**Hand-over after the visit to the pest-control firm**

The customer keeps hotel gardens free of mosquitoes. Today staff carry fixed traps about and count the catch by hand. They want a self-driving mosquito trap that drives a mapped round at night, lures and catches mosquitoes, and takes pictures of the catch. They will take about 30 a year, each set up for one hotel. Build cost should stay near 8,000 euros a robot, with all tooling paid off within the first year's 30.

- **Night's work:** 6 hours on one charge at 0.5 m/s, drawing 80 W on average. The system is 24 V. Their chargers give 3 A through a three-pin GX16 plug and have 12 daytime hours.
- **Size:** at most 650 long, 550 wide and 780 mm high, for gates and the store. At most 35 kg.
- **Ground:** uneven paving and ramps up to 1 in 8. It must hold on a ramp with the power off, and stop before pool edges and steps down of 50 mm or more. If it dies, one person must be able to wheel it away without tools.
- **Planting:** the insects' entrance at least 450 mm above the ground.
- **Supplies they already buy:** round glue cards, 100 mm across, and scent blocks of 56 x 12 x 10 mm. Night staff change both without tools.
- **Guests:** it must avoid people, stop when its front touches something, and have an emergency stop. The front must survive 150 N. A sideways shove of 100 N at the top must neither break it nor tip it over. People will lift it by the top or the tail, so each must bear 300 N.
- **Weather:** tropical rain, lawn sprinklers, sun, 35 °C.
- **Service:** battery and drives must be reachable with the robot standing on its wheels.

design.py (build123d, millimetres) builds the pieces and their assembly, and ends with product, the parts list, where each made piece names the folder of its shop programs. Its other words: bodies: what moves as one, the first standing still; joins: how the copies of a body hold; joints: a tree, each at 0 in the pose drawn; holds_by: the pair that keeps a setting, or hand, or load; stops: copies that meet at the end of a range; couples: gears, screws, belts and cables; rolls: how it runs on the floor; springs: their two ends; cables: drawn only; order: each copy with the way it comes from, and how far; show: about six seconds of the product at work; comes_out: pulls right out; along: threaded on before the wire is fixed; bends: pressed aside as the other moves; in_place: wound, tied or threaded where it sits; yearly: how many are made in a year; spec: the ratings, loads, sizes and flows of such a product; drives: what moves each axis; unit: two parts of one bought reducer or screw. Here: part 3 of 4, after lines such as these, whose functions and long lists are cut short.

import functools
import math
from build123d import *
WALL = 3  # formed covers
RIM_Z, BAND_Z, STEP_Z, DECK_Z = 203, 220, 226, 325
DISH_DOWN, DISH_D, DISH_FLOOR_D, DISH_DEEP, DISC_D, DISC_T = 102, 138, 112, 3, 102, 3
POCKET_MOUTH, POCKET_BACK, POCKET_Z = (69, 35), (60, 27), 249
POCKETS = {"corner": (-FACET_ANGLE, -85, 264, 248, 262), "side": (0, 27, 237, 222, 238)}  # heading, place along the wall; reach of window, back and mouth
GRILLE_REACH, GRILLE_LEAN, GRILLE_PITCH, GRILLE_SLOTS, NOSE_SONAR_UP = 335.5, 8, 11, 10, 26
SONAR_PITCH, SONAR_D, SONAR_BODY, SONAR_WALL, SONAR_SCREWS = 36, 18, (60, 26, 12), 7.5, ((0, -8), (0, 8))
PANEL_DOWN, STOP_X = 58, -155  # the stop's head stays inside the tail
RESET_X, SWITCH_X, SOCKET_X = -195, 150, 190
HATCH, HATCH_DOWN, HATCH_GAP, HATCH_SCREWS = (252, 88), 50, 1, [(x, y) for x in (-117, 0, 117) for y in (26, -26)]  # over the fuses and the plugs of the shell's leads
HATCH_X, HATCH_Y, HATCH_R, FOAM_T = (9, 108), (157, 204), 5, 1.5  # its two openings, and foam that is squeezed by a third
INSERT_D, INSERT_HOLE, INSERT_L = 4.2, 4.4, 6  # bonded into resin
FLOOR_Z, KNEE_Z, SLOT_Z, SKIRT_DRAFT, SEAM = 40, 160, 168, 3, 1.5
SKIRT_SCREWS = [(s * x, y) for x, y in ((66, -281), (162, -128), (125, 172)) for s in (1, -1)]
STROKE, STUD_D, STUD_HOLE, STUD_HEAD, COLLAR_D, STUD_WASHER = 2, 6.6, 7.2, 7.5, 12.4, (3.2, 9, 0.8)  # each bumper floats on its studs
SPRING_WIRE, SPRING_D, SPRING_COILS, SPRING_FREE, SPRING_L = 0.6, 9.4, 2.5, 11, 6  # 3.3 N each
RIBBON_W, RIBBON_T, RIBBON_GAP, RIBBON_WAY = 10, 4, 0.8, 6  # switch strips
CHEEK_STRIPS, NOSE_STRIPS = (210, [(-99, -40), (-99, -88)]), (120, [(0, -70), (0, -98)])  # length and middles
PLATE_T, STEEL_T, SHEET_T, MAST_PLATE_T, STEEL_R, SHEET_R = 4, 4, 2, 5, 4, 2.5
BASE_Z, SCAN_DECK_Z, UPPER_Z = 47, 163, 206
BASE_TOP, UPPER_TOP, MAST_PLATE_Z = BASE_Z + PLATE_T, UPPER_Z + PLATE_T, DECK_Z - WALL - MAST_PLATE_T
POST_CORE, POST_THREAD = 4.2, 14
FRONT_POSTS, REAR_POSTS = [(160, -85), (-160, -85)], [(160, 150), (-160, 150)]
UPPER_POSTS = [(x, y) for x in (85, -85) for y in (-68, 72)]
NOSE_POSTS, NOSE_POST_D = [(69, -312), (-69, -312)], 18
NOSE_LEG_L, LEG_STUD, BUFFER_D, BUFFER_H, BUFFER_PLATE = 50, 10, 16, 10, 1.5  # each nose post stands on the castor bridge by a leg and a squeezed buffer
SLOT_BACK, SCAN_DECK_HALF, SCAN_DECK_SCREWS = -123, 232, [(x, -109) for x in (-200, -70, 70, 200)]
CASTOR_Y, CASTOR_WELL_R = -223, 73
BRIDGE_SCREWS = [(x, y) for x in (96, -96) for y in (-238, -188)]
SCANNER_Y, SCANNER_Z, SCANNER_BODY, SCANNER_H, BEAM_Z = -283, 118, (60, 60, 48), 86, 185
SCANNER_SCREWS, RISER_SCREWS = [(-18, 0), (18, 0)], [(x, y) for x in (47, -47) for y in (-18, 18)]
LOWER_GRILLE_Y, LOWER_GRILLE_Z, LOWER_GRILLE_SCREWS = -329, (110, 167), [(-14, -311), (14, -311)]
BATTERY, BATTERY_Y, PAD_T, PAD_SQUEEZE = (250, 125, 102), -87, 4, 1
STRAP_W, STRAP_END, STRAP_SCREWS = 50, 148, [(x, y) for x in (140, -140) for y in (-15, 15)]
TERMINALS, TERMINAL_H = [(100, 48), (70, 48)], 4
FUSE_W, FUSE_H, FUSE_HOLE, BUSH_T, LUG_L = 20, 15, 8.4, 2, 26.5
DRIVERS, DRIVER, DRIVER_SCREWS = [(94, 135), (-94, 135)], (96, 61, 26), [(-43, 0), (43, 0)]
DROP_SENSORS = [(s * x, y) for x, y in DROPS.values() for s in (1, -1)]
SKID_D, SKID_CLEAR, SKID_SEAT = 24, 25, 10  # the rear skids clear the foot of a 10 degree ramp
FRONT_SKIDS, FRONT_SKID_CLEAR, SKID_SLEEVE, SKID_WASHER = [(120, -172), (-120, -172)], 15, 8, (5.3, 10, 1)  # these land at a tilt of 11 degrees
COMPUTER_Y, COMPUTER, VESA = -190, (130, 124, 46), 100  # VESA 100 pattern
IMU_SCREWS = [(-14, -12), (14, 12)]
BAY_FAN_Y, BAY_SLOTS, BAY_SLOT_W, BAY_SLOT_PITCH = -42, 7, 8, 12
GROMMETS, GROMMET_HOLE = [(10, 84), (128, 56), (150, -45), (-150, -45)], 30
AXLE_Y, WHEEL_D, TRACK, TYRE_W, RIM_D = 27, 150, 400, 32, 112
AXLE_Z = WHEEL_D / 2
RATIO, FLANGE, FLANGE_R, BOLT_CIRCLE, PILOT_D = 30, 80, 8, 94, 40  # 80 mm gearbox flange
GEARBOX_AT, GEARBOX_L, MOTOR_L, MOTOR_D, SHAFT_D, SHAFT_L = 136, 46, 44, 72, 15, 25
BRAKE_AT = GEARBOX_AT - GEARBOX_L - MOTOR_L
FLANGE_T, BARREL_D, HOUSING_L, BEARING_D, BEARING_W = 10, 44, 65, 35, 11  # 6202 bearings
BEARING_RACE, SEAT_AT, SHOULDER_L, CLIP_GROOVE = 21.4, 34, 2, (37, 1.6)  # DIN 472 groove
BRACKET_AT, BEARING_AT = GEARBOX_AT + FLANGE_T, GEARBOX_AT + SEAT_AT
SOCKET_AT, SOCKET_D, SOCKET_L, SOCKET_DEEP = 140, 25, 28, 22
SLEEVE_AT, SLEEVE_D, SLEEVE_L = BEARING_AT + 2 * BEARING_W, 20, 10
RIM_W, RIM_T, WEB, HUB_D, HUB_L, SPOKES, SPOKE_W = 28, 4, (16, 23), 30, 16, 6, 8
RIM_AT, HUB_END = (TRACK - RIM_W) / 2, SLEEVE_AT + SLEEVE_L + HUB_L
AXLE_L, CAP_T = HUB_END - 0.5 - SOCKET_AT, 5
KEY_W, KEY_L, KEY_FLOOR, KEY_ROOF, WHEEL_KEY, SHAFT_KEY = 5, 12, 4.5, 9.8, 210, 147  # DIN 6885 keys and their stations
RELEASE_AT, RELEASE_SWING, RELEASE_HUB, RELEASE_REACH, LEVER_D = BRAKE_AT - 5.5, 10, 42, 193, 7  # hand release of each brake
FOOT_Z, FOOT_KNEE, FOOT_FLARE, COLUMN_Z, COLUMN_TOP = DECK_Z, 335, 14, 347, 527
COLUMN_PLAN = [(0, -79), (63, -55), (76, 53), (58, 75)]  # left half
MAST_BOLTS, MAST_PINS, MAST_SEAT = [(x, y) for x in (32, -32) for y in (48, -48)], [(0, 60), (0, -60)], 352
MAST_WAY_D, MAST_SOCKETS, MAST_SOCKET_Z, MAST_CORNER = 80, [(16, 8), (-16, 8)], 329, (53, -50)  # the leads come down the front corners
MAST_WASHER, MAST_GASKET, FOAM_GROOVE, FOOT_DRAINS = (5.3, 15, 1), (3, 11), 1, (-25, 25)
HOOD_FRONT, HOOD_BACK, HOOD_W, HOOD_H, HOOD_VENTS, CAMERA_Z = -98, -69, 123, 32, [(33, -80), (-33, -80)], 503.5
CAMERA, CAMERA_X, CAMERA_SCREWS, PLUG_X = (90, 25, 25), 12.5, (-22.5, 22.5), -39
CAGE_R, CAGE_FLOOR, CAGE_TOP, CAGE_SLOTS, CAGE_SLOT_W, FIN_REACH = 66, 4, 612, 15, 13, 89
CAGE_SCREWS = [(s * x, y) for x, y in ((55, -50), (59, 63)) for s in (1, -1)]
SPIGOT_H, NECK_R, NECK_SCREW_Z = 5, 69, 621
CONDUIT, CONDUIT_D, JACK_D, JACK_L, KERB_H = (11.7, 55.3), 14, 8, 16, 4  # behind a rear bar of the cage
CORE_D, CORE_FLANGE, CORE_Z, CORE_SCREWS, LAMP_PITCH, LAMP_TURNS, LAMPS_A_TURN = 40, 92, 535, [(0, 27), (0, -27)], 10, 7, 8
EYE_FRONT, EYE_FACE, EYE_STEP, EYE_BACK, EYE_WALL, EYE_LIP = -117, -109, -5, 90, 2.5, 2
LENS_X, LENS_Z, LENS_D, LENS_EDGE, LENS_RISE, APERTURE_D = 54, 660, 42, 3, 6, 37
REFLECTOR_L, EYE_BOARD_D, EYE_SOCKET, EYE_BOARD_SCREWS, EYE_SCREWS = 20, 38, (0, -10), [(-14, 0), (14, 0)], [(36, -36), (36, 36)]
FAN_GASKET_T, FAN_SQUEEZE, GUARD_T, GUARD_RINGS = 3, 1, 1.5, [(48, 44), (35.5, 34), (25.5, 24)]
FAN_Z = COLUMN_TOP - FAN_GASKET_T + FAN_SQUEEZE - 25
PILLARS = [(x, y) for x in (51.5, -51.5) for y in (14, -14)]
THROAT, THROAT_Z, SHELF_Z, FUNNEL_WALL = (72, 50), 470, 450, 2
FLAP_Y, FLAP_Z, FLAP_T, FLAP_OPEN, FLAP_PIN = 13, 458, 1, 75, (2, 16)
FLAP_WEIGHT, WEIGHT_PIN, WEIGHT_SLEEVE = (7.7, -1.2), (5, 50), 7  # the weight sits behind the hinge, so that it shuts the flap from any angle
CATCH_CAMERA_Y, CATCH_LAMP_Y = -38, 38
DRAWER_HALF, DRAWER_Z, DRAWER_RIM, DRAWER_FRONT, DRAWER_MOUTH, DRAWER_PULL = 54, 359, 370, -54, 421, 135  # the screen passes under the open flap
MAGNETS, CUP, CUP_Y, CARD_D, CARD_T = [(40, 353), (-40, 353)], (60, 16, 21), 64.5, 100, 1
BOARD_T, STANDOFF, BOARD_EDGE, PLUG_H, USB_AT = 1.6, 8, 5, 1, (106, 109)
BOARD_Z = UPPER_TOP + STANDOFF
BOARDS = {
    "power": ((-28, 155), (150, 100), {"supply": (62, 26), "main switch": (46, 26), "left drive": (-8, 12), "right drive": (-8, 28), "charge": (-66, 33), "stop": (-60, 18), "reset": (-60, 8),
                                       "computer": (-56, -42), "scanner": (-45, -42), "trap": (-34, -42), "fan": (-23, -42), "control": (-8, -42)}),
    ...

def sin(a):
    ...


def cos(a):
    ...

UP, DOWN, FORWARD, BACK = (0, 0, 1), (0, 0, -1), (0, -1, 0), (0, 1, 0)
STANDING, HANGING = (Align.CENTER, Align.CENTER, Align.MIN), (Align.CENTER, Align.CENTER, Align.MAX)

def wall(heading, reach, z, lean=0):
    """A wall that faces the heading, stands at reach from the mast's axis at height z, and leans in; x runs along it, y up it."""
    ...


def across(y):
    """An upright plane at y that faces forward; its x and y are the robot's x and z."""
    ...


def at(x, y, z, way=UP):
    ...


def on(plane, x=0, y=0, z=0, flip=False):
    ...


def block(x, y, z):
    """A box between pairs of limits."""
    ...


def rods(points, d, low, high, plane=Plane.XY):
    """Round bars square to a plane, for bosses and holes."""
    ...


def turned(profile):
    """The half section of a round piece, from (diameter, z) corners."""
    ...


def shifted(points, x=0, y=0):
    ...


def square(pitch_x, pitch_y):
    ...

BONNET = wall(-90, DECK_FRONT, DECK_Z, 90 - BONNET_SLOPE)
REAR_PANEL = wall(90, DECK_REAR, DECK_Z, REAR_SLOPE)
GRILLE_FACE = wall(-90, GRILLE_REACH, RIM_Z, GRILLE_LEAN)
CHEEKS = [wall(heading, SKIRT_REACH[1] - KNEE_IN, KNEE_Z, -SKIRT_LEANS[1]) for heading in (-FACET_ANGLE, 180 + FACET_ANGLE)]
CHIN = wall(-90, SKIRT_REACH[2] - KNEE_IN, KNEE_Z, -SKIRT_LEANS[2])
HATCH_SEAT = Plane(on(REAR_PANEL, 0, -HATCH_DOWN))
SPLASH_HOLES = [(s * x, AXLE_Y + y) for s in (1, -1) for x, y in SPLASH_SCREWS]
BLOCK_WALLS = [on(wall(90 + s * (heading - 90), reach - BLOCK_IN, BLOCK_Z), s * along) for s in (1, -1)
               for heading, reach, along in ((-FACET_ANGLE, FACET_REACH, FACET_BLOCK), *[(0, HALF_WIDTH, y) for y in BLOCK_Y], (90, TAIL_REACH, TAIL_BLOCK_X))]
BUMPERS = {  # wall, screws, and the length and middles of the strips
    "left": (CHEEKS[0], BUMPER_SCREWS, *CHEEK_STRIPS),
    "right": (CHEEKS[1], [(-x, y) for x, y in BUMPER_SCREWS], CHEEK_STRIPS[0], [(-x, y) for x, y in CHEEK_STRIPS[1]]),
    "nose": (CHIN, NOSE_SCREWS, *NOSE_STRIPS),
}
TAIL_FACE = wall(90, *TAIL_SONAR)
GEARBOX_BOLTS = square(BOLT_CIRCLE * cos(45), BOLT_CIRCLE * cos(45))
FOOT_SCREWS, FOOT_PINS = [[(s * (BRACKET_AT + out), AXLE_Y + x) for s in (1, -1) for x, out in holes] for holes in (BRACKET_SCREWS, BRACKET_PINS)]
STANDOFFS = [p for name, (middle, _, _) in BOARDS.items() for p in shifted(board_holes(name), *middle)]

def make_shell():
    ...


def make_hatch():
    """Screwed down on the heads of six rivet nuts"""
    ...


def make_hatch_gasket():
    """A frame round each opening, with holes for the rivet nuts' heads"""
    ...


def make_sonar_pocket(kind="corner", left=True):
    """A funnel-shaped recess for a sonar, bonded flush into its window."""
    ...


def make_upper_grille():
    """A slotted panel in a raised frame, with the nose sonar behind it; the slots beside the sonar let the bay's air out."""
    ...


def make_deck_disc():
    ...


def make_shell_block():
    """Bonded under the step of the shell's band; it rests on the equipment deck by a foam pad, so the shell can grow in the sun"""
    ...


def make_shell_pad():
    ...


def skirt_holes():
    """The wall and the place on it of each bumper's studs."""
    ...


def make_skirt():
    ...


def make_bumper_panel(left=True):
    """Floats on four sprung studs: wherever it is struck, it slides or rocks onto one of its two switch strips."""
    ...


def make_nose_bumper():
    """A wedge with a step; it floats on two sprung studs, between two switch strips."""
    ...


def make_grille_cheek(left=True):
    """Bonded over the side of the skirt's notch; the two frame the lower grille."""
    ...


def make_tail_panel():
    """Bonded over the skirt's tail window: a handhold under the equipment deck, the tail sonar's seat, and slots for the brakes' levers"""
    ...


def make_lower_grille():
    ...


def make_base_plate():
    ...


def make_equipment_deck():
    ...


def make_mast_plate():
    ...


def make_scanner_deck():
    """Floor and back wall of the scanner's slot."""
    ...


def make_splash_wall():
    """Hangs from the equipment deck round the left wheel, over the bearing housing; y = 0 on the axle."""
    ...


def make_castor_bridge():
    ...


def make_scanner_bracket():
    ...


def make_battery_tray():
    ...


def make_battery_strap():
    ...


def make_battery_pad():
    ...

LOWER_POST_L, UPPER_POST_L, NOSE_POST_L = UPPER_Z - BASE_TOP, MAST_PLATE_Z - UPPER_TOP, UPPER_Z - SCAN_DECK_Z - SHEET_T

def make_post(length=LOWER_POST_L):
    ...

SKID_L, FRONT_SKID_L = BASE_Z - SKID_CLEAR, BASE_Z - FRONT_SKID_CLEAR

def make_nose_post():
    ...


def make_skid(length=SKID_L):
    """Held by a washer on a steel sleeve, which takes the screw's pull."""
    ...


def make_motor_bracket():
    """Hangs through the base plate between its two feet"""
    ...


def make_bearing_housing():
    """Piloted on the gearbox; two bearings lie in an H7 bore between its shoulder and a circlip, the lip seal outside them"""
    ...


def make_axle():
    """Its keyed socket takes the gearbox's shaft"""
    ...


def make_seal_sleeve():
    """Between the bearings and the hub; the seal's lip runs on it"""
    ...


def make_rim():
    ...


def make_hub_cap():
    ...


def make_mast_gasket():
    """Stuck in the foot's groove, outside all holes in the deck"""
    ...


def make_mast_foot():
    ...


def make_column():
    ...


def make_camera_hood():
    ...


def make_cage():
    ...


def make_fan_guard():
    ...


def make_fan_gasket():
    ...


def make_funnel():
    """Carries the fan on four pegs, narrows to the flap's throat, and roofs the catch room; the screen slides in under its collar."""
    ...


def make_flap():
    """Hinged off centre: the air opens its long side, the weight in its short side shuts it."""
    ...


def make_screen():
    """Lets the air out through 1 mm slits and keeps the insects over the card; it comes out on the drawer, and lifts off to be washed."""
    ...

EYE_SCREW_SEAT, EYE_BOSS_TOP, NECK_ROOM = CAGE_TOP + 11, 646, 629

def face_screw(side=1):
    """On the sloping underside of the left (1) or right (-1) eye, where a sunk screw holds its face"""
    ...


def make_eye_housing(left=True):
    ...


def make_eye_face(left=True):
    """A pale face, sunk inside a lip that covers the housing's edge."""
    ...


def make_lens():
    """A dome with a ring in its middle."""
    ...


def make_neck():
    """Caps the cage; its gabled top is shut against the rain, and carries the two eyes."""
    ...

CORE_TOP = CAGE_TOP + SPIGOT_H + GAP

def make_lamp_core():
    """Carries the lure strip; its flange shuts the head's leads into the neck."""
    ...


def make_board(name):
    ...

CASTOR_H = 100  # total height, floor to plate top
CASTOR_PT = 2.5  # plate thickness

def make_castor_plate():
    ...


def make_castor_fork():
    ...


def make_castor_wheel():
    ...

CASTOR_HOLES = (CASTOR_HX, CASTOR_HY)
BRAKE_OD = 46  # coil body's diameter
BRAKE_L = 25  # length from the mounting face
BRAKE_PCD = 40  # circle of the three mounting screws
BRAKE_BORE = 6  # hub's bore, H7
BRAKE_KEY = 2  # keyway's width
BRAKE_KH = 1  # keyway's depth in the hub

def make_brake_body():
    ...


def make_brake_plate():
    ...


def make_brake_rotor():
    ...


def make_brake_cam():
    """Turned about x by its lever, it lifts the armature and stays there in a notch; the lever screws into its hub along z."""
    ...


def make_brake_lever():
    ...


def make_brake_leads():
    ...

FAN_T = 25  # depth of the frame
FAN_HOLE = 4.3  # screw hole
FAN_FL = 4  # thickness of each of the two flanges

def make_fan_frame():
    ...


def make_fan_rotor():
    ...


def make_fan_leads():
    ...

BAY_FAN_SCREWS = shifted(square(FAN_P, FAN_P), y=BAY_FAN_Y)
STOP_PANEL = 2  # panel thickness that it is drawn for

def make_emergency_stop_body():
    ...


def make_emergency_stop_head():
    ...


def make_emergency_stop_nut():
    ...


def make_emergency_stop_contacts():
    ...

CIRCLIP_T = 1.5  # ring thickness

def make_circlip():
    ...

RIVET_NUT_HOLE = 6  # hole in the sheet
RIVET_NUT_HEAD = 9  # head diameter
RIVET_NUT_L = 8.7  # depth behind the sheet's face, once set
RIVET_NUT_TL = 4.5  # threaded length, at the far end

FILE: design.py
def make_rivet_nut():
    """At its set length, without the fold behind the sheet"""
    neck = RIVET_NUT_TL - RIVET_NUT_L
    with BuildPart() as nut:
        revolve(turned([(4.7, HATCH_GAP), (RIVET_NUT_HEAD, HATCH_GAP), (RIVET_NUT_HEAD, 0), (RIVET_NUT_HOLE, 0), (RIVET_NUT_HOLE, 0.4 - RIVET_NUT_L),
                        (RIVET_NUT_HOLE - 0.8, -RIVET_NUT_L), (4, -RIVET_NUT_L), (4, neck), (4.7, neck)]))
    return nut.part


SEAL_D = 20  # shaft diameter
SEAL_OD = 35  # outer diameter, of the housing's bore
SEAL_W = 7  # width


def make_lip_seal():
    r, h, w = SEAL_D / 2, (SEAL_OD - SEAL_D) / 2, SEAL_W  # h is the room between shaft and housing
    ring = [(0.93, 0), (1, 0.1), (1, 0.9), (0.93, 1), (0.76, 1), (0.72, 0.95), (0.72, 0.28)]
    # the lip touches the shaft at 0.72 of the width: steep (45 deg) on the oil side, shallow (25 deg) on the air side
    lip = [(0.3, 0.28), (0.25, 0.42), (0.3, 0.56), (0.3, 0.76), (0.36, 0.8), (0.36, 0.88), (0.3, 0.95), (0.23, 0.95), (0, 0.72), (0.205, 0.28), (0.22, 0)]
    with BuildPart() as seal:
        with BuildSketch(Plane.XZ):
            with BuildLine():
                Polyline(*[(r + a * h, b * w) for a, b in ring], *[(r + a * w, b * w) for a, b in lip], close=True)
            make_face()
            with Locations((r + 0.34 * w, 0.66 * w)):
                Circle(0.07 * w)  # the garter spring, in its groove, a little to the air side of the edge
        revolve(axis=Axis.Z)
    return seal.part


# ================================================================ other bought units, by their outsides
HEADS = {  # diameter, height and socket of each head
    "ISO4762": {3: (5.5, 3, 2.5), 5: (8.5, 5, 4)},
    "ISO7380": {3: (5.7, 1.65, 2), 4: (7.6, 2.2, 2.5), 5: (9.5, 2.75, 3), 6: (10.5, 3.3, 4), 8: (14, 4.4, 5)},
    "ISO10642": {3: (6.72, 1.86, 2), 5: (11.2, 3.1, 3), 6: (13.44, 3.72, 4)},
    "TAPPING": {2.2: (4.2, 1.8, 1.6), 2.9: (5.5, 2.4, 2)},
}


def screw_size(name):
    standard, size = name.split()
    return (standard, *(float(v) for v in size.lstrip("M").split("x")))


@functools.cache
def make_screw(name):
    standard, d, length = screw_size(name)
    head, high, key = HEADS[standard][d]
    top = 0 if standard == "ISO10642" else high
    crown = {"ISO4762": [(d, 0), (head, 0), (head, 0.9 * high), (head - 0.2 * high, high)], "ISO10642": [(d, -high), (head, 0)],
             "ISO7380": [(d, 0), (head, 0), (head, 0.15 * high), (0.88 * head, 0.45 * high), (1.3 * key, high)], "TAPPING": [(d, 0), (head, 0), (head, 0.55 * high), (0.65 * head, high)]}
    tip = [(0.2 * d, -length), (d, 0.8 * d - length)] if standard == "TAPPING" else [(0.76 * d, -length), (d, 0.12 * d - length)]
    with BuildPart() as screw:
        revolve(turned([(0, -length), *tip, *crown[standard], (0, top)]))
        with BuildSketch(Plane.XY.offset(top)):
            RegularPolygon(key / 2, 6, major_radius=False)
        extrude(amount=-0.55 * high, mode=Mode.SUBTRACT)
    return screw.part


@functools.cache
def make_ring(bore, d, low, high):
    """Inserts, washers, sleeves, bearing rings and magnets."""
    with BuildPart() as ring:
        revolve(turned([(bore, low), (d, low), (d, high), (bore, high)]))
    return ring.part


@functools.cache
def make_nut(d, flats, high):
    with BuildPart() as nut:
        with BuildSketch():
            RegularPolygon(flats / 2, 6, major_radius=False)
            Circle(d / 2, mode=Mode.SUBTRACT)
        extrude(amount=high)
    return nut.part


LOCK_NUTS = {3: (5.5, 2.4, 4), 5: (8, 4.7, 6.2), 6: (10, 5.2, 7), 8: (13, 6.8, 9.2)}  # ISO 10511: across flats, height of the hexagon, whole height


@functools.cache
def make_lock_nut(d):
    flats, hexagon, high = LOCK_NUTS[d]
    with BuildPart() as nut:
        add(make_nut(d, flats, hexagon))
        revolve(turned([(d, hexagon), (0.94 * flats, hexagon), (0.94 * flats, high - 0.07 * flats), (0.8 * flats, high), (d, high)]))
    return nut.part


@functools.cache
def make_pin(d, length):
    with BuildPart() as pin:
        Cylinder(d / 2, length, align=STANDING)
        chamfer(pin.edges().filter_by(GeomType.CIRCLE), min(0.1 * d, 0.07 * length))
    return pin.part


@functools.cache
def make_key():
    with BuildPart() as key:
        with BuildSketch():
            SlotOverall(KEY_L, KEY_W)
        extrude(amount=KEY_W)
        chamfer(key.faces().filter_by(Plane.XY).edges(), 0.3)
    return key.part


def make_standoff():
    with BuildPart() as standoff:
        add(make_nut(3, 5.5, STANDOFF))
        revolve(turned([(0, 2), (3, 2), (3, 0), (2.35, 0), (2.35, -0.75), (3, -0.75), (3, 0.3 - PLATE_T), (2.4, -PLATE_T), (0, -PLATE_T)]))
    return standoff.part


def leg_stud(root):
    """The half section of an M5 stud under z = 0, from the height of its root."""
    return turned([(0, root), (5, root), (5, 0.5 - LEG_STUD), (4, -LEG_STUD), (0, -LEG_STUD)])


def make_nose_leg():
    """Its stud holds the scanner deck to the nose post"""
    with BuildPart() as leg:
        add(make_nut(5, 8, NOSE_LEG_L))
        revolve(leg_stud(NOSE_LEG_L - POST_THREAD))
    return leg.part


def make_buffer_stud():
    with BuildPart() as stud:
        Cylinder(BUFFER_D / 2, BUFFER_PLATE, align=STANDING)
        revolve(leg_stud(0))
    return stud.part


def make_buffer():
    with BuildPart() as rubber:
        with Locations((0, 0, BUFFER_PLATE)):
            Cylinder(BUFFER_D / 2, BUFFER_H - BUFFER_PLATE, align=STANDING)
    return rubber.part


def make_grommet():
    outer, flange, bore = GROMMET_HOLE + 3.5, 2.2, GROMMET_HOLE - 8
    half = [(GROMMET_HOLE, PLATE_T), (outer, PLATE_T), (outer, PLATE_T + flange - 0.8), (outer - 1.6, PLATE_T + flange), (bore + 1.6, PLATE_T + flange), (bore, PLATE_T + flange - 0.8)]
    with BuildPart() as grommet:
        revolve(turned(half + [(d, PLATE_T - z) for d, z in half[::-1]]))
    return grommet.part


# gearmotor: z = 0 on the gearbox's flange
MOTOR_END, TAIL_D, TAIL_L, ENCODER_L = -GEARBOX_L - MOTOR_L, BRAKE_BORE, 33, 12
BRAKE_SCREWS = [(BRAKE_PCD / 2 * cos(a), BRAKE_PCD / 2 * sin(a)) for a in (30, 150, 270)]


def make_gearbox():
    with BuildPart() as case:
        with BuildSketch():
            RectangleRounded(FLANGE, FLANGE, FLANGE_R)
        extrude(amount=-GEARBOX_L)
        Cylinder(PILOT_D / 2 - 0.02, 3, align=STANDING)
        revolve(turned([(0, 3), (SHAFT_D + 0.1, 3), (SHAFT_D + 0.1, -17.9), (50.2, -17.9), (50.2, -30.1), (8.1, -30.1), (8.1, -GEARBOX_L), (0, -GEARBOX_L)]), mode=Mode.SUBTRACT)
        add(rods(GEARBOX_BOLTS, 5, -14, 0), mode=Mode.SUBTRACT)
    return case.part


def make_gearbox_shaft():
    with BuildPart() as shaft:
        revolve(turned([(0, SHAFT_L), (SHAFT_D - 1, SHAFT_L), (SHAFT_D - 0.02, SHAFT_L - 0.5), (SHAFT_D - 0.02, -18), (50, -18), (50, -30), (0, -30)]))
        with BuildSketch(Plane((0, KEY_FLOOR, SHAFT_KEY - GEARBOX_AT), UP, BACK)):
            SlotOverall(KEY_L, KEY_W)
        extrude(amount=KEY_W, mode=Mode.SUBTRACT)
    return shaft.part


def make_motor_stator():
    with BuildPart() as stator:
        revolve(turned([(8.1, -GEARBOX_L), (MOTOR_D, -GEARBOX_L), (MOTOR_D, MOTOR_END + 2), (MOTOR_D - 4, MOTOR_END), (TAIL_D + 0.1, MOTOR_END), (TAIL_D + 0.1, MOTOR_END + 9.9),
                        (34.6, MOTOR_END + 9.9), (34.6, -GEARBOX_L - 4.9), (8.1, -GEARBOX_L - 4.9)]))
        add(rods([(0, -GEARBOX_L - MOTOR_L / 2)], 12, -MOTOR_D / 2 - 5, 2 - MOTOR_D / 2, Plane.XZ))  # cable outlet
        add(rods(BRAKE_SCREWS, 3, MOTOR_END, MOTOR_END + 9), mode=Mode.SUBTRACT)
    return stator.part


def make_motor_rotor():
    with BuildPart() as rotor:
        revolve(turned([(0, -30.5), (8, -30.5), (8, -GEARBOX_L - 5), (34, -GEARBOX_L - 5), (34, MOTOR_END + 10), (TAIL_D - 0.02, MOTOR_END + 10), (TAIL_D - 0.02, MOTOR_END - TAIL_L), (0, MOTOR_END - TAIL_L)]))
        add(block((0.01 - BRAKE_KEY / 2, BRAKE_KEY / 2 - 0.01), (0, 0.2 - BRAKE_KH - TAIL_D / 2), (MOTOR_END - 1, MOTOR_END - 7)))  # the brake's key
    return rotor.part


def make_encoder():
    with BuildPart() as cap:
        revolve(turned([(18, 0), (BRAKE_OD + 1, 0), (BRAKE_OD + 1, 3), (28, 3), (28, ENCODER_L), (0, ENCODER_L), (0, ENCODER_L - 3), (18, ENCODER_L - 3)]))
        add(rods([(x, -y) for x, y in BRAKE_SCREWS], 3.2, 0, 3), mode=Mode.SUBTRACT)
    return cap.part


def make_tyre():
    half = [(RIM_D + 0.1, RIM_W / 2), (RIM_D + 8, TYRE_W / 2), (WHEEL_D - 12, TYRE_W / 2), (WHEEL_D - 3, TYRE_W / 2 - 3), (WHEEL_D, TYRE_W / 2 - 7), (WHEEL_D, 5), (WHEEL_D - 4, 4.5), (WHEEL_D - 4, 3), (WHEEL_D, 2.5)]
    with BuildPart() as tyre:
        revolve(turned(half + [(d, -z) for d, z in half[::-1]]))
    return tyre.part


def make_battery():
    with BuildPart() as battery:
        Box(*BATTERY, align=STANDING)
        fillet(battery.edges(), 4)
        add(rods(TERMINALS, 16, BATTERY[2], BATTERY[2] + TERMINAL_H))
        add(rods(TERMINALS, 6, BATTERY[2] - 8, BATTERY[2] + TERMINAL_H), mode=Mode.SUBTRACT)
    return battery.part


def make_fuse():
    """The current runs from its lower face to its upper one."""
    with BuildPart() as fuse:
        Box(FUSE_W, FUSE_W, FUSE_H, align=STANDING)
        fillet(fuse.edges().filter_by(Axis.Z), 2)
        Hole(FUSE_HOLE / 2)
    return fuse.part


def make_fuse_bush():
    """Keeps the screw off the lug, or it would bridge the fuse."""
    with BuildPart() as bush:
        revolve(turned([(6.2, BUSH_T), (14, BUSH_T), (14, 0), (FUSE_HOLE - 0.2, 0), (FUSE_HOLE - 0.2, -12), (6.2, -12)]))
    return bush.part


def make_fuse_boot():
    with BuildPart() as boot:
        for width, top, mode in ((FUSE_W + 3, 10, Mode.ADD), (FUSE_W - 0.3, 8.5, Mode.SUBTRACT)):
            with BuildSketch(Plane.XY.offset(2 - FUSE_H)):
                RectangleRounded(width, width, 2 + (width - FUSE_W) / 2)
            extrude(amount=top + FUSE_H - 2, mode=mode)
        add(block((-3.5, 3.5), (0, FUSE_W), (-FUSE_H, 6.3)), mode=Mode.SUBTRACT)
    return boot.part


def make_lug(hole, ring):
    """Crimp ring terminal with its sleeve; the wire leaves along +y."""
    with BuildPart() as lug:
        Cylinder(ring / 2, 1, align=STANDING)
        add(block((-2.4, 2.4), (0, 14), (0, 1)))
        add(rods([(0, 2.8)], 6.7, -LUG_L, -13, Plane.XZ))
        Hole(hole / 2)
    return lug.part


def flanged_box(size, holes, d, margin):
    """A module on a 3 mm sole with two ears."""
    with BuildPart() as module:
        with BuildSketch():
            RectangleRounded(size[0], size[1], 3)
        extrude(amount=3)
        with BuildSketch():
            RectangleRounded(size[0] - 2 * margin, size[1], 2)
        extrude(amount=size[2])
        add(rods(holes, d, 0, 3), mode=Mode.SUBTRACT)
    return module.part


def make_driver():
    return flanged_box(DRIVER, DRIVER_SCREWS, 4.5, 11)


def make_inertial_unit():
    return flanged_box((36, 32, 14), IMU_SCREWS, 3.4, 8)


PORTS = {"power": -50, "depth camera": -30, "inertial unit": -10, "catch camera": 10, "scanner": 30, "control": 50}
PORT_Z = 16


def make_computer():
    with BuildPart() as computer:
        with BuildSketch():
            RectangleRounded(COMPUTER[0], COMPUTER[1], 5)
        extrude(amount=COMPUTER[2])
        with Locations((0, 0, COMPUTER[2])):  # cooling fins
            with GridLocations(8, 0, 15, 1):
                Box(5, COMPUTER[1], 10, align=HANGING, mode=Mode.SUBTRACT)
        with Locations([(x, COMPUTER[1] / 2, PORT_Z) for x in PORTS.values()]):
            Box(13, 4, 6, mode=Mode.SUBTRACT)
        add(rods(square(VESA, VESA), 4, 0, 8), mode=Mode.SUBTRACT)
    return computer.part


def make_scanner():
    with BuildPart() as body:
        with BuildSketch():
            RectangleRounded(SCANNER_BODY[0], SCANNER_BODY[1], 5)
        extrude(amount=SCANNER_BODY[2])
        chamfer(body.edges().group_by(Axis.Z)[-1], 2)
        add(rods(SCANNER_SCREWS, 3, 0, 8), mode=Mode.SUBTRACT)
    return body.part


def make_scanner_window():
    with BuildPart() as hood:
        revolve(turned([(0, SCANNER_BODY[2]), (46, SCANNER_BODY[2]), (46, BEAM_Z - SCANNER_Z - 12), (54, BEAM_Z - SCANNER_Z + 10), (54, SCANNER_H - 2), (50, SCANNER_H), (0, SCANNER_H)]))
    return hood.part


def make_sonar():
    """z = 0 on the wall that it lies behind."""
    with BuildPart() as sonar:
        with BuildSketch():
            RectangleRounded(SONAR_BODY[0], SONAR_BODY[1], 4)
        extrude(amount=-SONAR_BODY[2])
        with GridLocations(SONAR_PITCH, 0, 2, 1):
            Cylinder(SONAR_D / 2, SONAR_WALL - 1, align=STANDING)
            with Locations((0, 0, SONAR_WALL - 1)):
                Cylinder(SONAR_D / 2 - 1.5, 2, align=HANGING, mode=Mode.SUBTRACT)
        add(rods(SONAR_SCREWS, 3.2, -4, 0) + rods(SONAR_SCREWS, 7, -SONAR_BODY[2], -4), mode=Mode.SUBTRACT)
    return sonar.part


DROP_SENSOR_L = 46


def make_drop_sensor():
    with BuildPart() as sensor:
        revolve(turned([(0, 1), (9, 1), (9, 0), (11, 0), (12, 0.5), (12, DROP_SENSOR_L - 8), (10, DROP_SENSOR_L - 8), (10, DROP_SENSOR_L), (0, DROP_SENSOR_L)]))
    return sensor.part

@functools.cache
def make_switch_strip(length):
    with BuildPart() as strip:
        Box(length, RIBBON_W, RIBBON_T, align=STANDING)
        fillet(strip.edges().filter_by(Axis.X).group_by(Axis.Z)[-1], 2)
    return strip.part


def make_bumper_spring():
    with BuildPart() as spring:
        Cylinder(SPRING_D / 2, SPRING_L, align=STANDING)
        Hole(SPRING_D / 2 - SPRING_WIRE)
    return spring.part


MAST_SOCKET_L, MAST_PLUG_H, MAST_PLUG_L = 22, 25.5, 20


def make_mast_socket():
    """M12 feed-through in a 16 mm hole; z = 0 under its flange."""
    with BuildPart() as socket:
        revolve(turned([(0, -1), (12, -1), (12, 6), (16, 6), (16, 3), (20, 3), (20, 0), (16, 0), (16, -14), (12, -14), (12, -MAST_SOCKET_L), (0, -MAST_SOCKET_L)]))
    return socket.part


def make_mast_plug():
    """Angled; the lead leaves along +x."""
    with BuildPart() as plug:
        revolve(turned([(0, 0), (11, 0), (12, 0.5), (12, 6), (15, 6), (15, 16), (12, 16), (12, MAST_PLUG_H + 2), (9, MAST_PLUG_H + 3.5), (0, MAST_PLUG_H + 3.5)]))
        add(rods([(0, MAST_PLUG_H)], 6.6, 0, MAST_PLUG_L, Plane.YZ))
    return plug.part


def make_head_socket():
    """5.5 x 2.1 barrel socket; z = 0 at its mouth."""
    with BuildPart() as socket:
        revolve(turned([(0, -11), (5.7, -11), (5.7, -0.6), (6.9, 0), (JACK_D, 0), (JACK_D, -JACK_L), (0, -JACK_L)]))
    return socket.part


def make_head_plug():
    with BuildPart() as plug:
        revolve(turned([(0, -9.5), (4.5, -9.5), (5.5, -9), (5.5, 0), (JACK_D, 0), (JACK_D, JACK_L / 2), (0, JACK_L / 2)]))
    return plug.part


BUTTON_TRAVEL, BUTTON_DEEP, BUTTON_TABS = 2.5, 33, (-4, 4)


def make_button_body(d):
    with BuildPart() as body:
        revolve(turned([(0, -3.1), (d - 3.8, -3.1), (d - 3.8, 2), (d + 0.4, 2), (d + 2, 1.2), (d + 2, 0), (d, 0), (d, -15), (d - 2, -15), (d - 2, 7 - BUTTON_DEEP), (0, 7 - BUTTON_DEEP)]))
        with Locations([(x, 0, -BUTTON_DEEP) for x in BUTTON_TABS]):
            Box(0.8, d / 4, 7, align=STANDING)
    return body.part


def make_button_cap(d):
    with BuildPart() as cap:
        revolve(turned([(0, -0.5), (d - 4, -0.5), (d - 4, 2), (d - 4.6, 2.3), (0, 2.3)]))
    return cap.part


def make_charge_socket():
    """GX16 socket; z = 0 on the panel's back."""
    with BuildPart() as socket:
        revolve(turned([(0, 1), (13.2, 1), (13.2, 11.5), (15.2, 11.5), (16, 11.1), (16, 0), (19, 0), (19, -2.5), (16, -2.5), (16, -7.5), (0, -7.5)]))
        with Locations((0, 0, -12)):
            with PolarLocations(3.8, 3, start_angle=150):
                Cylinder(1, 21.5, align=STANDING)
    return socket.part


def make_socket_cap():
    with BuildPart() as cap:
        revolve(turned([(0, 11.5), (16, 11.5), (16, 6), (19.5, 6), (19.5, 12.5), (17.5, 13.5), (0, 13.5)]))
    return cap.part


APERTURES = [(-32.5, 7), (-11.5, 11), (17.5, 7), (32.5, 8)]  # imager, projector, imager, colour camera


def make_depth_camera():
    """z = 0 on its back."""
    with BuildPart() as camera:
        with BuildSketch():
            SlotOverall(CAMERA[0], CAMERA[1])
        extrude(amount=CAMERA[2])
        fillet(camera.edges().group_by(Axis.Z)[-1], 1)
        for x, d in APERTURES:
            add(rods([(x, 0)], d, CAMERA[2] - 2, CAMERA[2]), mode=Mode.SUBTRACT)
        add(rods([(x, 0) for x in CAMERA_SCREWS], 3, 0, 4.5), mode=Mode.SUBTRACT)
        add(block((-CAMERA[0] / 2, 7 - CAMERA[0] / 2), (-4.2, 4.2), (10.7, 13.3)), mode=Mode.SUBTRACT)  # USB-C
    return camera.part


def make_camera_lenses():
    with BuildPart() as lenses:
        for x, d in APERTURES:
            add(rods([(x, 0)], d, CAMERA[2] - 2, CAMERA[2] - 0.5))
            add(rods([(x, 0)], d - 3, CAMERA[2] - 1.5, CAMERA[2]), mode=Mode.SUBTRACT)
    return lenses.part


def make_camera_plug():
    end = -CAMERA[0] / 2
    with BuildPart() as plug:
        add(block((end - 15, end), (-6, 6), (4, 19)))
        fillet(plug.edges(), 2)
        add(block((end, end + 7), (-4.2, 4.2), (10.69, 13.31)))
    return plug.part


CATCH_CAMERA_L = 16


def make_catch_camera():
    with BuildPart() as camera:
        revolve(turned([(0, 1), (7, 1), (10, 0), (13, 0), (14, 0.5), (14, CATCH_CAMERA_L - 0.5), (13, CATCH_CAMERA_L), (0, CATCH_CAMERA_L)]))
    return camera.part


def make_led():
    with BuildPart() as led:
        Cylinder(2.9, 1, align=STANDING)
        Cylinder(2.5, 8.6, align=STANDING)
        fillet(led.edges().sort_by(Axis.Z)[-1], 2.4)
        with GridLocations(2.5, 0, 2, 1):
            Box(0.5, 0.5, 4, align=HANGING)
    return led.part


STRIP_R, STRIP_T, STRIP_W, STRIP_Z = CORE_D / 2 + 0.05, 0.6, 6, CORE_Z + 4


def make_lure_strip():
    with BuildPart() as strip:
        with BuildLine():
            Helix(LAMP_PITCH, LAMP_PITCH * LAMP_TURNS, STRIP_R + STRIP_T / 2, lefthand=True)
        with BuildSketch(Plane.XZ):
            with Locations((STRIP_R + STRIP_T / 2, 0)):
                Rectangle(STRIP_T, STRIP_W)
        sweep(is_frenet=True)
    return strip.part


def make_lure_diodes():
    with BuildPart() as diodes:
        with Locations([Location((0, 0, (k + 0.5) * LAMP_PITCH / LAMPS_A_TURN), (0, 0, -(k + 0.5) * 360 / LAMPS_A_TURN)) for k in range(LAMP_TURNS * LAMPS_A_TURN)]):
            with Locations((STRIP_R + STRIP_T + 0.7, 0, 0)):
                Box(1.4, 4.5, 4.5)
    return diodes.part


def make_glue_card():
    with BuildPart() as card:
        Cylinder(CARD_D / 2, CARD_T, align=STANDING)
    return card.part


def make_scent_block():
    with BuildPart() as scent:
        with BuildSketch():
            RectangleRounded(CUP[0] - 4, CUP[1] - 4, 2.5)
        extrude(amount=10)
    return scent.part


# ================================================================ places
DRIVES = [Location(Plane((0, AXLE_Y, AXLE_Z), (0, s, 0), (s, 0, 0))) for s in (1, -1)]  # left, right


def on_axles(station, points=((0, 0),), flip=False):
    return [drive * Location((x, y, station), (180 * flip, 0, 0)) for drive in DRIVES for x, y in points]


def keys_at(station):
    return [drive * Location(Plane((0, KEY_FLOOR, station), UP, BACK)) for drive in DRIVES]


def level(points, z, way=UP):
    return [at(x, y, z, way) for x, y in points]


def panel(x, z=0):
    return on(REAR_PANEL, -x, -PANEL_DOWN, z)


BATTERY_Z, TONGUE_Z, CAGE_Z, BOARD_TOP = BASE_TOP + SHEET_T, CASTOR_H + STEEL_T, COLUMN_TOP + CAGE_FLOOR, BOARD_Z + BOARD_T
TERMINAL_Z, MAST_BACK = BATTERY_Z + BATTERY[2] + TERMINAL_H, COLUMN_PLAN[-1][1]
PLUS, MINUS = [Vector(x, y + BATTERY_Y, TERMINAL_Z + h) for (x, y), h in zip(TERMINALS, (FUSE_H, 0))]
CASTOR, TRAILING = Pos(0, CASTOR_Y, CASTOR_H), Location((0, CASTOR_Y, CASTOR_H), (0, 0, -90))
SONARS = [on(GRILLE_FACE, 0, NOSE_SONAR_UP, -SONAR_WALL)] + [on(wall(90 + s * (heading - 90), back, POCKET_Z), s * along, 0, -SONAR_WALL) for heading, along, _, back, _ in POCKETS.values() for s in (1, -1)]
SONARS.append(on(TAIL_FACE, 0, 0, -SONAR_WALL))
DEPTH_CAMERA = on(across(HOOD_BACK - WALL), CAMERA_X, CAMERA_Z)
FANS, FLAP = [Location((0, 0, FAN_Z), (0, 0, 180)), Location((0, BAY_FAN_Y, UPPER_Z), (180, 0, 0))], Pos(0, FLAP_Y, FLAP_Z)  # the trap's fan and the bay's
RELEASES = [Location(Plane((s * RELEASE_AT, AXLE_Y, AXLE_Z), (1, 0, 0), (0, cos(RELEASE_SWING / 2), -sin(RELEASE_SWING / 2)))) for s in (1, -1)]  # levers down: brakes on
SKIDS = level(REAR_POSTS + FRONT_SKIDS, BASE_Z, DOWN)
NOSE_LEGS, BUFFERS = [level(NOSE_POSTS, z, DOWN) for z in (SCAN_DECK_Z, SCAN_DECK_Z - NOSE_LEG_L)]
STUDS = [on(plane, x, y) for plane, x, y in skirt_holes()]
MAST_PLUGS = [Location(Plane((x, y, MAST_SOCKET_Z), (s * MAST_CORNER[0] - x, MAST_CORNER[1] - y, 0))) for (x, y), s in zip(MAST_SOCKETS, (1, -1))]  # the trap's and the depth camera's
EYES = [on(across(EYE_FACE), s * LENS_X, LENS_Z) for s in (1, -1)]
EYE_BOARDS = [eye * Pos(0, 0, -EYE_WALL - REFLECTOR_L - BOARD_T) for eye in EYES]
LURE = Location((0, 0, STRIP_Z), (0, 0, 75))

# Machine screws that have no lock nut go in with medium thread locker, or with a dry nylon patch where they touch plastic; neither is listed as a join
SCREWS = {  # size, and where each head bears
    "Gearbox bolt": ("ISO4762 M5x25", on_axles(BRACKET_AT + STEEL_T, GEARBOX_BOLTS)),
    "Brake screw": ("ISO4762 M3x35", on_axles(BRAKE_AT - BRAKE_L - 3, BRAKE_SCREWS, flip=True)),
    "Hub screw": ("ISO10642 M6x16", on_axles(HUB_END + CAP_T)),
    "Bracket screw": ("ISO7380 M6x16", level(FOOT_SCREWS, BASE_Z, DOWN)),
    "Bridge screw": ("ISO7380 M6x16", level(BRIDGE_SCREWS, BASE_Z, DOWN)),
    "Castor screw": ("ISO7380 M8x16", level(shifted(square(*CASTOR_HOLES), y=CASTOR_Y), CASTOR_H - CASTOR_PT, DOWN)),
    "Front post screw": ("ISO7380 M5x16", level(FRONT_POSTS, BASE_Z, DOWN)),
    "Skid screw": ("ISO4762 M5x25", [skid * Pos(0, 0, SKID_SEAT + SKID_WASHER[2]) for skid in SKIDS]),
    "Strap screw": ("ISO7380 M4x8", level(shifted(STRAP_SCREWS, y=BATTERY_Y), BATTERY_Z + SHEET_T)),
    "Fuse screw": ("ISO7380 M6x25", [Pos(PLUS + (0, 0, 1 + BUSH_T))]),
    "Terminal screw": ("ISO7380 M6x10", [Pos(MINUS + (0, 0, 1))]),
    "Driver screw": ("ISO7380 M4x8", level([p for middle in DRIVERS for p in shifted(DRIVER_SCREWS, *middle)], BASE_TOP + 3)),
    "Grille screw": ("ISO7380 M3x6", level(LOWER_GRILLE_SCREWS, TONGUE_Z + SHEET_T)),
    "Scanner screw": ("ISO7380 M3x8", level(shifted(SCANNER_SCREWS, y=SCANNER_Y), SCANNER_Z - SHEET_T, DOWN)),
    "Riser screw": ("ISO7380 M4x6", level(shifted(RISER_SCREWS, y=SCANNER_Y), TONGUE_Z + SHEET_T)),
    "Computer screw": ("ISO7380 M4x10", level(shifted(square(VESA, VESA), y=COMPUTER_Y), UPPER_Z, DOWN)),
    "Fan screw": ("ISO7380 M4x30", level(BAY_FAN_SCREWS, UPPER_Z - FAN_T, DOWN)),
    "Inertial unit screw": ("ISO7380 M3x8", level(shifted(IMU_SCREWS, y=AXLE_Y), UPPER_TOP + 3)),
    "Board screw": ("ISO7380 M3x6", level(STANDOFFS, BOARD_TOP)),
    "Upper post screw": ("ISO7380 M5x16", level(UPPER_POSTS, UPPER_Z, DOWN)),
    "Nose post screw": ("ISO7380 M5x12", level(NOSE_POSTS, UPPER_TOP)),
    "Scanner deck screw": ("ISO7380 M4x6", level(SCAN_DECK_SCREWS, UPPER_Z - SHEET_T, DOWN)),
    "Splash wall screw": ("ISO7380 M4x6", level(SPLASH_HOLES, UPPER_Z - SHEET_T, DOWN)),
    "Hatch screw": ("ISO7380 M4x12", [on(HATCH_SEAT, x, y, HATCH_GAP + SHEET_T) for x, y in HATCH_SCREWS]),
    "Deck screw": ("ISO7380 M5x16", level(FRONT_POSTS + REAR_POSTS, UPPER_TOP)),
    "Mast plate screw": ("ISO10642 M5x16", level(UPPER_POSTS, MAST_PLATE_Z + MAST_PLATE_T)),
    "Sonar screw": ("ISO7380 M3x8", [sonar * at(x, y, -4, DOWN) for sonar in SONARS for x, y in SONAR_SCREWS]),
    "Bumper screw": ("ISO7380 M3x16", [stud * Pos(0, 0, STUD_HEAD) for stud in STUDS]),
    "Skirt screw": ("ISO7380 M4x8", level(SKIRT_SCREWS, BASE_Z - WALL, DOWN)),
    "Camera screw": ("ISO7380 M3x12", [at(CAMERA_X + x, HOOD_BACK + 6, CAMERA_Z, BACK) for x in CAMERA_SCREWS]),
    "Mast bolt": ("ISO4762 M5x40", level(MAST_BOLTS, MAST_SEAT + MAST_WASHER[2])),
    "Guard screw": ("ISO7380 M3x14", level(PILLARS, CAGE_Z + KERB_H + GUARD_T)),
    "Cage screw": ("ISO7380 M3x10", level(CAGE_SCREWS, CAGE_Z)),
    "Eye board screw": ("TAPPING 2.2x9.5", [board * at(x, y, 0, DOWN) for board in EYE_BOARDS for x, y in EYE_BOARD_SCREWS]),
    "Eye screw": ("TAPPING 2.9x19", level([(s * x, y) for s in (1, -1) for x, y in EYE_SCREWS], EYE_SCREW_SEAT, DOWN)),
    "Face screw": ("ISO10642 M3x8", [Location(face_screw(s)) for s in (1, -1)]),
    "Core screw": ("TAPPING 2.9x13", level(CORE_SCREWS, CORE_TOP - WALL, DOWN)),
    "Neck screw": ("TAPPING 2.9x13", [at(0, s * (NECK_R - 1), NECK_SCREW_Z, (0, s, 0)) for s in (1, -1)]),
}
STUD_ENDS = [on(plane, x, y, -WALL, flip=True) for plane, x, y in skirt_holes()]


def fitted(name):
    size, places = SCREWS[name]
    return [place * make_screw(size) for place in places]


if __name__ == "__main__":
    assembly = Compound(children=[
        Pos(0, 0, BASE_Z) * make_base_plate(),  # Base plate-1
        *[Pos(x, y, BASE_Z) * make_pin(4, 8) for x, y in FOOT_PINS],  # Bracket pin
        *[place * make_motor_bracket() for place in on_axles(BRACKET_AT)],  # Motor bracket
        *[place * make_bearing_housing() for place in on_axles(GEARBOX_AT)],  # Bearing housing
        *[place * Pos(0, 0, z) * make_ring(BEARING_RACE + 0.2, BEARING_D, 0, BEARING_W) for place in on_axles(BEARING_AT) for z in (0, BEARING_W)],  # Bearing outer ring
        *[place * Pos(0, 0, z) * make_ring(SHAFT_D, BEARING_RACE, 0, BEARING_W) for place in on_axles(BEARING_AT) for z in (0, BEARING_W)],  # Bearing inner ring
        *[place * make_circlip() for place in on_axles(BEARING_AT - CIRCLIP_T)],  # Circlip
        *[place * make_lip_seal() for place in on_axles(GEARBOX_AT + HOUSING_L, flip=True)],  # Lip seal
        *[place * make_axle() for place in on_axles(SOCKET_AT)],  # Axle
        *[place * make_seal_sleeve() for place in on_axles(SLEEVE_AT)],  # Seal sleeve
        *[place * make_key() for place in keys_at(WHEEL_KEY)],  # Wheel key
        *[place * make_key() for place in keys_at(SHAFT_KEY)],  # Shaft key
        *[place * make_gearbox() for place in on_axles(GEARBOX_AT)],  # Gearbox
        *[place * make_gearbox_shaft() for place in on_axles(GEARBOX_AT)],  # Gearbox shaft
        *[place * make_motor_stator() for place in on_axles(GEARBOX_AT)],  # Motor stator
        *[place * make_motor_rotor() for place in on_axles(GEARBOX_AT)],  # Motor rotor
        *[place * make_brake_body() for place in on_axles(BRAKE_AT, flip=True)],  # Brake body
        *[place * make_brake_plate() for place in on_axles(BRAKE_AT, flip=True)],  # Brake plate
        *[place * make_brake_rotor() for place in on_axles(BRAKE_AT, flip=True)],  # Brake disc
        *[place * make_brake_leads() for place in on_axles(BRAKE_AT, flip=True)],  # Brake leads
        *[place * make_brake_cam() for place in RELEASES],  # Brake cam
        *[place * make_brake_lever() for place in RELEASES],  # Brake lever
        *[place * make_ring(TAIL_D + 0.04, 14, 3, 8) for place in on_axles(BRAKE_AT - BRAKE_L, flip=True)],  # Encoder magnet
        *[place * make_encoder() for place in on_axles(BRAKE_AT - BRAKE_L, flip=True)],  # Encoder
        *[place * make_rim() for place in on_axles(RIM_AT)],  # Rim
        *[place * make_tyre() for place in on_axles(TRACK / 2)],  # Tyre
        *[place * make_hub_cap() for place in on_axles(HUB_END)],  # Hub cap
        *[place * make_lock_nut(6) for place in level(FOOT_SCREWS, BASE_TOP + STEEL_T)],  # Bracket nut
        Pos() * make_castor_bridge(),  # Castor bridge-1
        *[place * make_lock_nut(6) for place in level(BRIDGE_SCREWS, BASE_TOP + STEEL_T)],  # Bridge nut
        *[Pos(x, y + CASTOR_Y, TONGUE_Z) * make_lock_nut(8) for x, y in square(*CASTOR_HOLES)],  # Castor nut
        CASTOR * make_castor_plate(),  # Castor plate-1
        TRAILING * make_castor_fork(),  # Castor fork-1
        TRAILING * make_castor_wheel(),  # Castor wheel-1
        *[Pos(x, y, BASE_TOP) * make_post(LOWER_POST_L) for x, y in FRONT_POSTS + REAR_POSTS],  # Lower post
        *[place * make_skid(SKID_L) for place in SKIDS[:2]],  # Skid
        *[place * make_skid(FRONT_SKID_L) for place in SKIDS[2:]],  # Front skid
        *[place * make_ring(SKID_WASHER[0], SKID_SLEEVE, 0, SKID_SEAT) for place in SKIDS],  # Skid sleeve
        *[place * Pos(0, 0, SKID_SEAT) * make_ring(*SKID_WASHER[:2], 0, SKID_WASHER[2]) for place in SKIDS],  # Skid washer
        *[place * make_lock_nut(5) for place in level(FRONT_SKIDS, BASE_TOP)],  # Skid nut
        Pos(0, BATTERY_Y, BASE_TOP) * make_battery_tray(),  # Battery tray-1
        Pos(0, BATTERY_Y, BATTERY_Z) * make_battery(),  # Battery-1
        Pos(0, BATTERY_Y, BATTERY_Z + BATTERY[2]) * make_battery_pad(),  # Battery pad-1
        Pos(0, BATTERY_Y, BATTERY_Z) * make_battery_strap(),  # Battery strap-1
        Pos(PLUS - (0, 0, FUSE_H)) * make_fuse(),  # Main fuse-1
        Pos(PLUS) * make_lug(FUSE_HOLE, 15),  # Plus lug-1
        Pos(PLUS + (0, 0, 1)) * make_fuse_bush(),  # Fuse bush-1
        Pos(PLUS) * make_fuse_boot(),  # Fuse boot-1
        Pos(MINUS) * make_lug(6.4, 12),  # Minus lug-1
        *[Pos(x, y, BASE_TOP) * make_driver() for x, y in DRIVERS],  # Motor driver
        *[Pos(x, y, FLOOR_Z + 1) * make_drop_sensor() for x, y in DROP_SENSORS],  # Drop sensor
        *[Pos(x, y, BASE_TOP) * make_nut(12, 18, 6) for x, y in DROP_SENSORS],  # Sensor nut
        Pos() * make_lower_grille(),  # Lower grille-1
        Pos(0, SCANNER_Y, TONGUE_Z) * make_scanner_bracket(),  # Scanner bracket-1
        Pos(0, SCANNER_Y, SCANNER_Z) * make_scanner(),  # Scanner-1
        Pos(0, SCANNER_Y, SCANNER_Z) * make_scanner_window(),  # Scanner window-1
        Pos(0, 0, UPPER_Z) * make_equipment_deck(),  # Equipment deck-1
        Pos() * make_scanner_deck(),  # Scanner deck-1
        *[Location((0, AXLE_Y, 0), (0, 0, turn)) * make_splash_wall() for turn in (0, 180)],  # Splash wall
        *[Pos(x, y, SCAN_DECK_Z + SHEET_T) * make_nose_post() for x, y in NOSE_POSTS],  # Nose post
        *[place * make_nose_leg() for place in NOSE_LEGS],  # Nose leg
        *[place * make_buffer_stud() for place in BUFFERS],  # Buffer stud
        *[place * make_buffer() for place in BUFFERS],  # Buffer
        *[Pos(x, y, UPPER_Z) * make_grommet() for x, y in GROMMETS],  # Grommet
        Pos(0, COMPUTER_Y, UPPER_TOP) * make_computer(),  # Computer-1
        Pos(0, AXLE_Y, UPPER_TOP) * make_inertial_unit(),  # Inertial unit-1
        *[Pos(x, y, UPPER_TOP) * make_standoff() for x, y in STANDOFFS],  # Standoff
        Pos(*BOARDS["power"][0], BOARD_Z) * make_board("power"),  # Power board-1
        Pos(*BOARDS["control"][0], BOARD_Z) * make_board("control"),  # Control board-1
        Pos(*BOARDS["trap"][0], BOARD_Z) * make_board("trap"),  # Trap board-1
        *[Pos(x, y, UPPER_TOP) * make_post(UPPER_POST_L) for x, y in UPPER_POSTS],  # Upper post
        Pos(0, 0, MAST_PLATE_Z) * make_mast_plate(),  # Mast plate-1
        *[Pos(x, y, MAST_PLATE_Z) * make_pin(5, 16) for x, y in MAST_PINS],  # Mast pin
        Pos() * make_shell(),  # Shell-1
        Pos() * make_upper_grille(),  # Upper grille-1
        Pos() * make_sonar_pocket("corner", True),  # Left corner pocket-1
        Pos() * make_sonar_pocket("corner", False),  # Right corner pocket-1
        Pos() * make_sonar_pocket("side", True),  # Left side pocket-1
        Pos() * make_sonar_pocket("side", False),  # Right side pocket-1
        *[place * at(x, y, 0, DOWN) * make_ring(3, INSERT_D, -INSERT_L, 0) for place in SONARS for x, y in SONAR_SCREWS],  # Sonar insert
        *[place * make_sonar() for place in SONARS],  # Sonar
        *[on(HATCH_SEAT, x, y) * make_rivet_nut() for x, y in HATCH_SCREWS],  # Hatch nut
        on(HATCH_SEAT, 0, 0, HATCH_GAP - FOAM_T) * make_hatch_gasket(),  # Hatch gasket-1
        on(HATCH_SEAT, 0, 0, HATCH_GAP) * make_hatch(),  # Hatch-1
        on(BONNET, 0, -DISH_DOWN, -DISH_DEEP) * make_deck_disc(),  # Deck disc-1
        *[place * Location(Plane((0, 0, 0), (-1, 0, 0), (0, 1, 0))) * make_shell_block() for place in BLOCK_WALLS],  # Shell block
        *[place * Location(Plane((0, 0, 0), (1, 0, 0), (0, -1, 0))) * make_shell_pad() for place in BLOCK_WALLS],  # Shell pad
        panel(STOP_X) * make_emergency_stop_body(),  # Stop body-1
        panel(STOP_X) * make_emergency_stop_head(),  # Stop head-1
        panel(STOP_X, STOP_PANEL - WALL) * make_emergency_stop_nut(),  # Stop nut-1
        panel(STOP_X) * make_emergency_stop_contacts(),  # Stop contacts-1
        panel(RESET_X) * make_button_body(16),  # Reset body-1
        panel(RESET_X) * make_button_cap(16),  # Reset button-1
        panel(RESET_X, -WALL - 3) * make_nut(16, 18, 3),  # Reset nut-1
        panel(SWITCH_X) * make_button_body(22),  # Main switch body-1
        panel(SWITCH_X) * make_button_cap(22),  # Main switch button-1
        panel(SWITCH_X, -WALL - 3) * make_nut(22, 25, 3),  # Main switch nut-1
        panel(SOCKET_X, -WALL) * make_charge_socket(),  # Charge socket-1
        panel(SOCKET_X) * make_nut(16, 18, 2),  # Socket nut-1
        panel(SOCKET_X, -WALL) * make_socket_cap(),  # Socket cap-1
        Pos() * make_skirt(),  # Skirt-1
        on(CHEEKS[0]) * make_bumper_panel(True),  # Left bumper-1
        on(CHEEKS[1]) * make_bumper_panel(False),  # Right bumper-1
        *[on(BUMPERS[side][0], x, y) * make_switch_strip(CHEEK_STRIPS[0]) for side in ("left", "right") for x, y in BUMPERS[side][3]],  # Switch strip
        *[on(CHIN, x, y) * make_switch_strip(NOSE_STRIPS[0]) for x, y in NOSE_STRIPS[1]],  # Nose strip
        Pos() * make_nose_bumper(),  # Nose bumper-1
        *[place * make_bumper_spring() for place in STUDS],  # Bumper spring
        *[place * make_ring(*STUD_WASHER[:2], 0, STUD_WASHER[2]) for place in STUD_ENDS],  # Bumper washer
        *[place * Pos(0, 0, STUD_WASHER[2]) * make_lock_nut(3) for place in STUD_ENDS],  # Bumper nut
        Pos() * make_grille_cheek(True),  # Left grille cheek-1
        Pos() * make_grille_cheek(False),  # Right grille cheek-1
        Pos() * make_tail_panel(),  # Tail panel-1
        Pos(0, 0, DECK_Z) * make_mast_gasket(),  # Mast gasket-1
        *[Pos(x, y, MAST_SEAT) * make_ring(*MAST_WASHER[:2], 0, MAST_WASHER[2]) for x, y in MAST_BOLTS],  # Mast washer
        Pos() * make_mast_foot(),  # Mast foot-1
        MAST_PLUGS[0] * make_mast_socket(),  # Trap socket-1
        Pos(*MAST_SOCKETS[0], FOOT_Z - 3) * make_nut(16, 19, 3),  # Trap socket nut-1
        MAST_PLUGS[0] * make_mast_plug(),  # Trap plug-1
        MAST_PLUGS[1] * make_mast_socket(),  # Data socket-1
        Pos(*MAST_SOCKETS[1], FOOT_Z - 3) * make_nut(16, 19, 3),  # Data socket nut-1
        MAST_PLUGS[1] * make_mast_plug(),  # Data plug-1
        Pos() * make_column(),  # Column-1
        *[Pos(x, y, COLUMN_TOP) * make_ring(3, 4, -6, 0) for x, y in CAGE_SCREWS],  # Column insert
        *[on(across(MAST_BACK), x, z) * make_pin(6, 3) for x, z in MAGNETS],  # Column magnet
        Pos() * make_camera_hood(),  # Camera hood-1
        DEPTH_CAMERA * make_depth_camera(),  # Depth camera-1
        DEPTH_CAMERA * make_camera_lenses(),  # Camera lenses-1
        DEPTH_CAMERA * make_camera_plug(),  # Camera plug-1
        Pos() * make_funnel(),  # Funnel-1
        *[Pos(x, y, COLUMN_TOP) * make_ring(3, 4, -6, 0) for x, y in PILLARS],  # Funnel insert
        FLAP * make_flap(),  # Flap-1
        FLAP * at(-WEIGHT_PIN[1] / 2, *FLAP_WEIGHT, (1, 0, 0)) * make_pin(*WEIGHT_PIN),  # Flap weight-1
        *[FLAP * at(s * (THROAT[0] / 2 - 7), 0, 0, (s, 0, 0)) * make_pin(*FLAP_PIN) for s in (1, -1)],  # Flap pin
        Pos(0, CATCH_CAMERA_Y, SHELF_Z) * make_catch_camera(),  # Catch camera-1
        at(0, CATCH_LAMP_Y, SHELF_Z + WALL + 1, DOWN) * make_led(),  # Catch light-1
        Pos(0, 0, DRAWER_RIM) * make_screen(),  # Screen-1
        *[place * make_fan_frame() for place in FANS],  # Fan frame

        *[place * make_fan_rotor() for place in FANS],  # Fan rotor
        *[place * make_fan_leads() for place in FANS],  # Fan leads
        *[Pos(x, y, UPPER_Z - FAN_T) * make_ring(FAN_HOLE, 8, FAN_FL, FAN_T - FAN_FL) for x, y in BAY_FAN_SCREWS],  # Fan spacer
        Pos(0, 0, FAN_Z + FAN_T) * make_fan_gasket(),  # Fan gasket-1
        Pos() * make_cage(),  # Cage-1
        Pos(0, 0, CAGE_Z + KERB_H) * make_fan_guard(),  # Fan guard-1
        Pos(*CONDUIT, CAGE_TOP + SPIGOT_H) * make_head_socket(),  # Head socket-1
        Pos(*CONDUIT, CORE_TOP) * make_head_plug(),  # Head plug-1
        Pos() * make_neck(),  # Neck-1
        Pos() * make_lamp_core(),  # Lamp core-1
        LURE * make_lure_strip(),  # Lure strip-1
        LURE * make_lure_diodes(),  # Lure diodes-1
        Pos() * make_eye_housing(True),  # Left eye housing-1
        Pos() * make_eye_housing(False),  # Right eye housing-1
        Pos() * make_eye_face(True),  # Left eye face-1
        Pos() * make_eye_face(False),  # Right eye face-1
        *[on(face_screw(s), 0, 0, -EYE_WALL) * make_ring(3, INSERT_D, -INSERT_L, 0) for s in (1, -1)],  # Face insert
        *[place * make_lens() for place in EYES],  # Lens
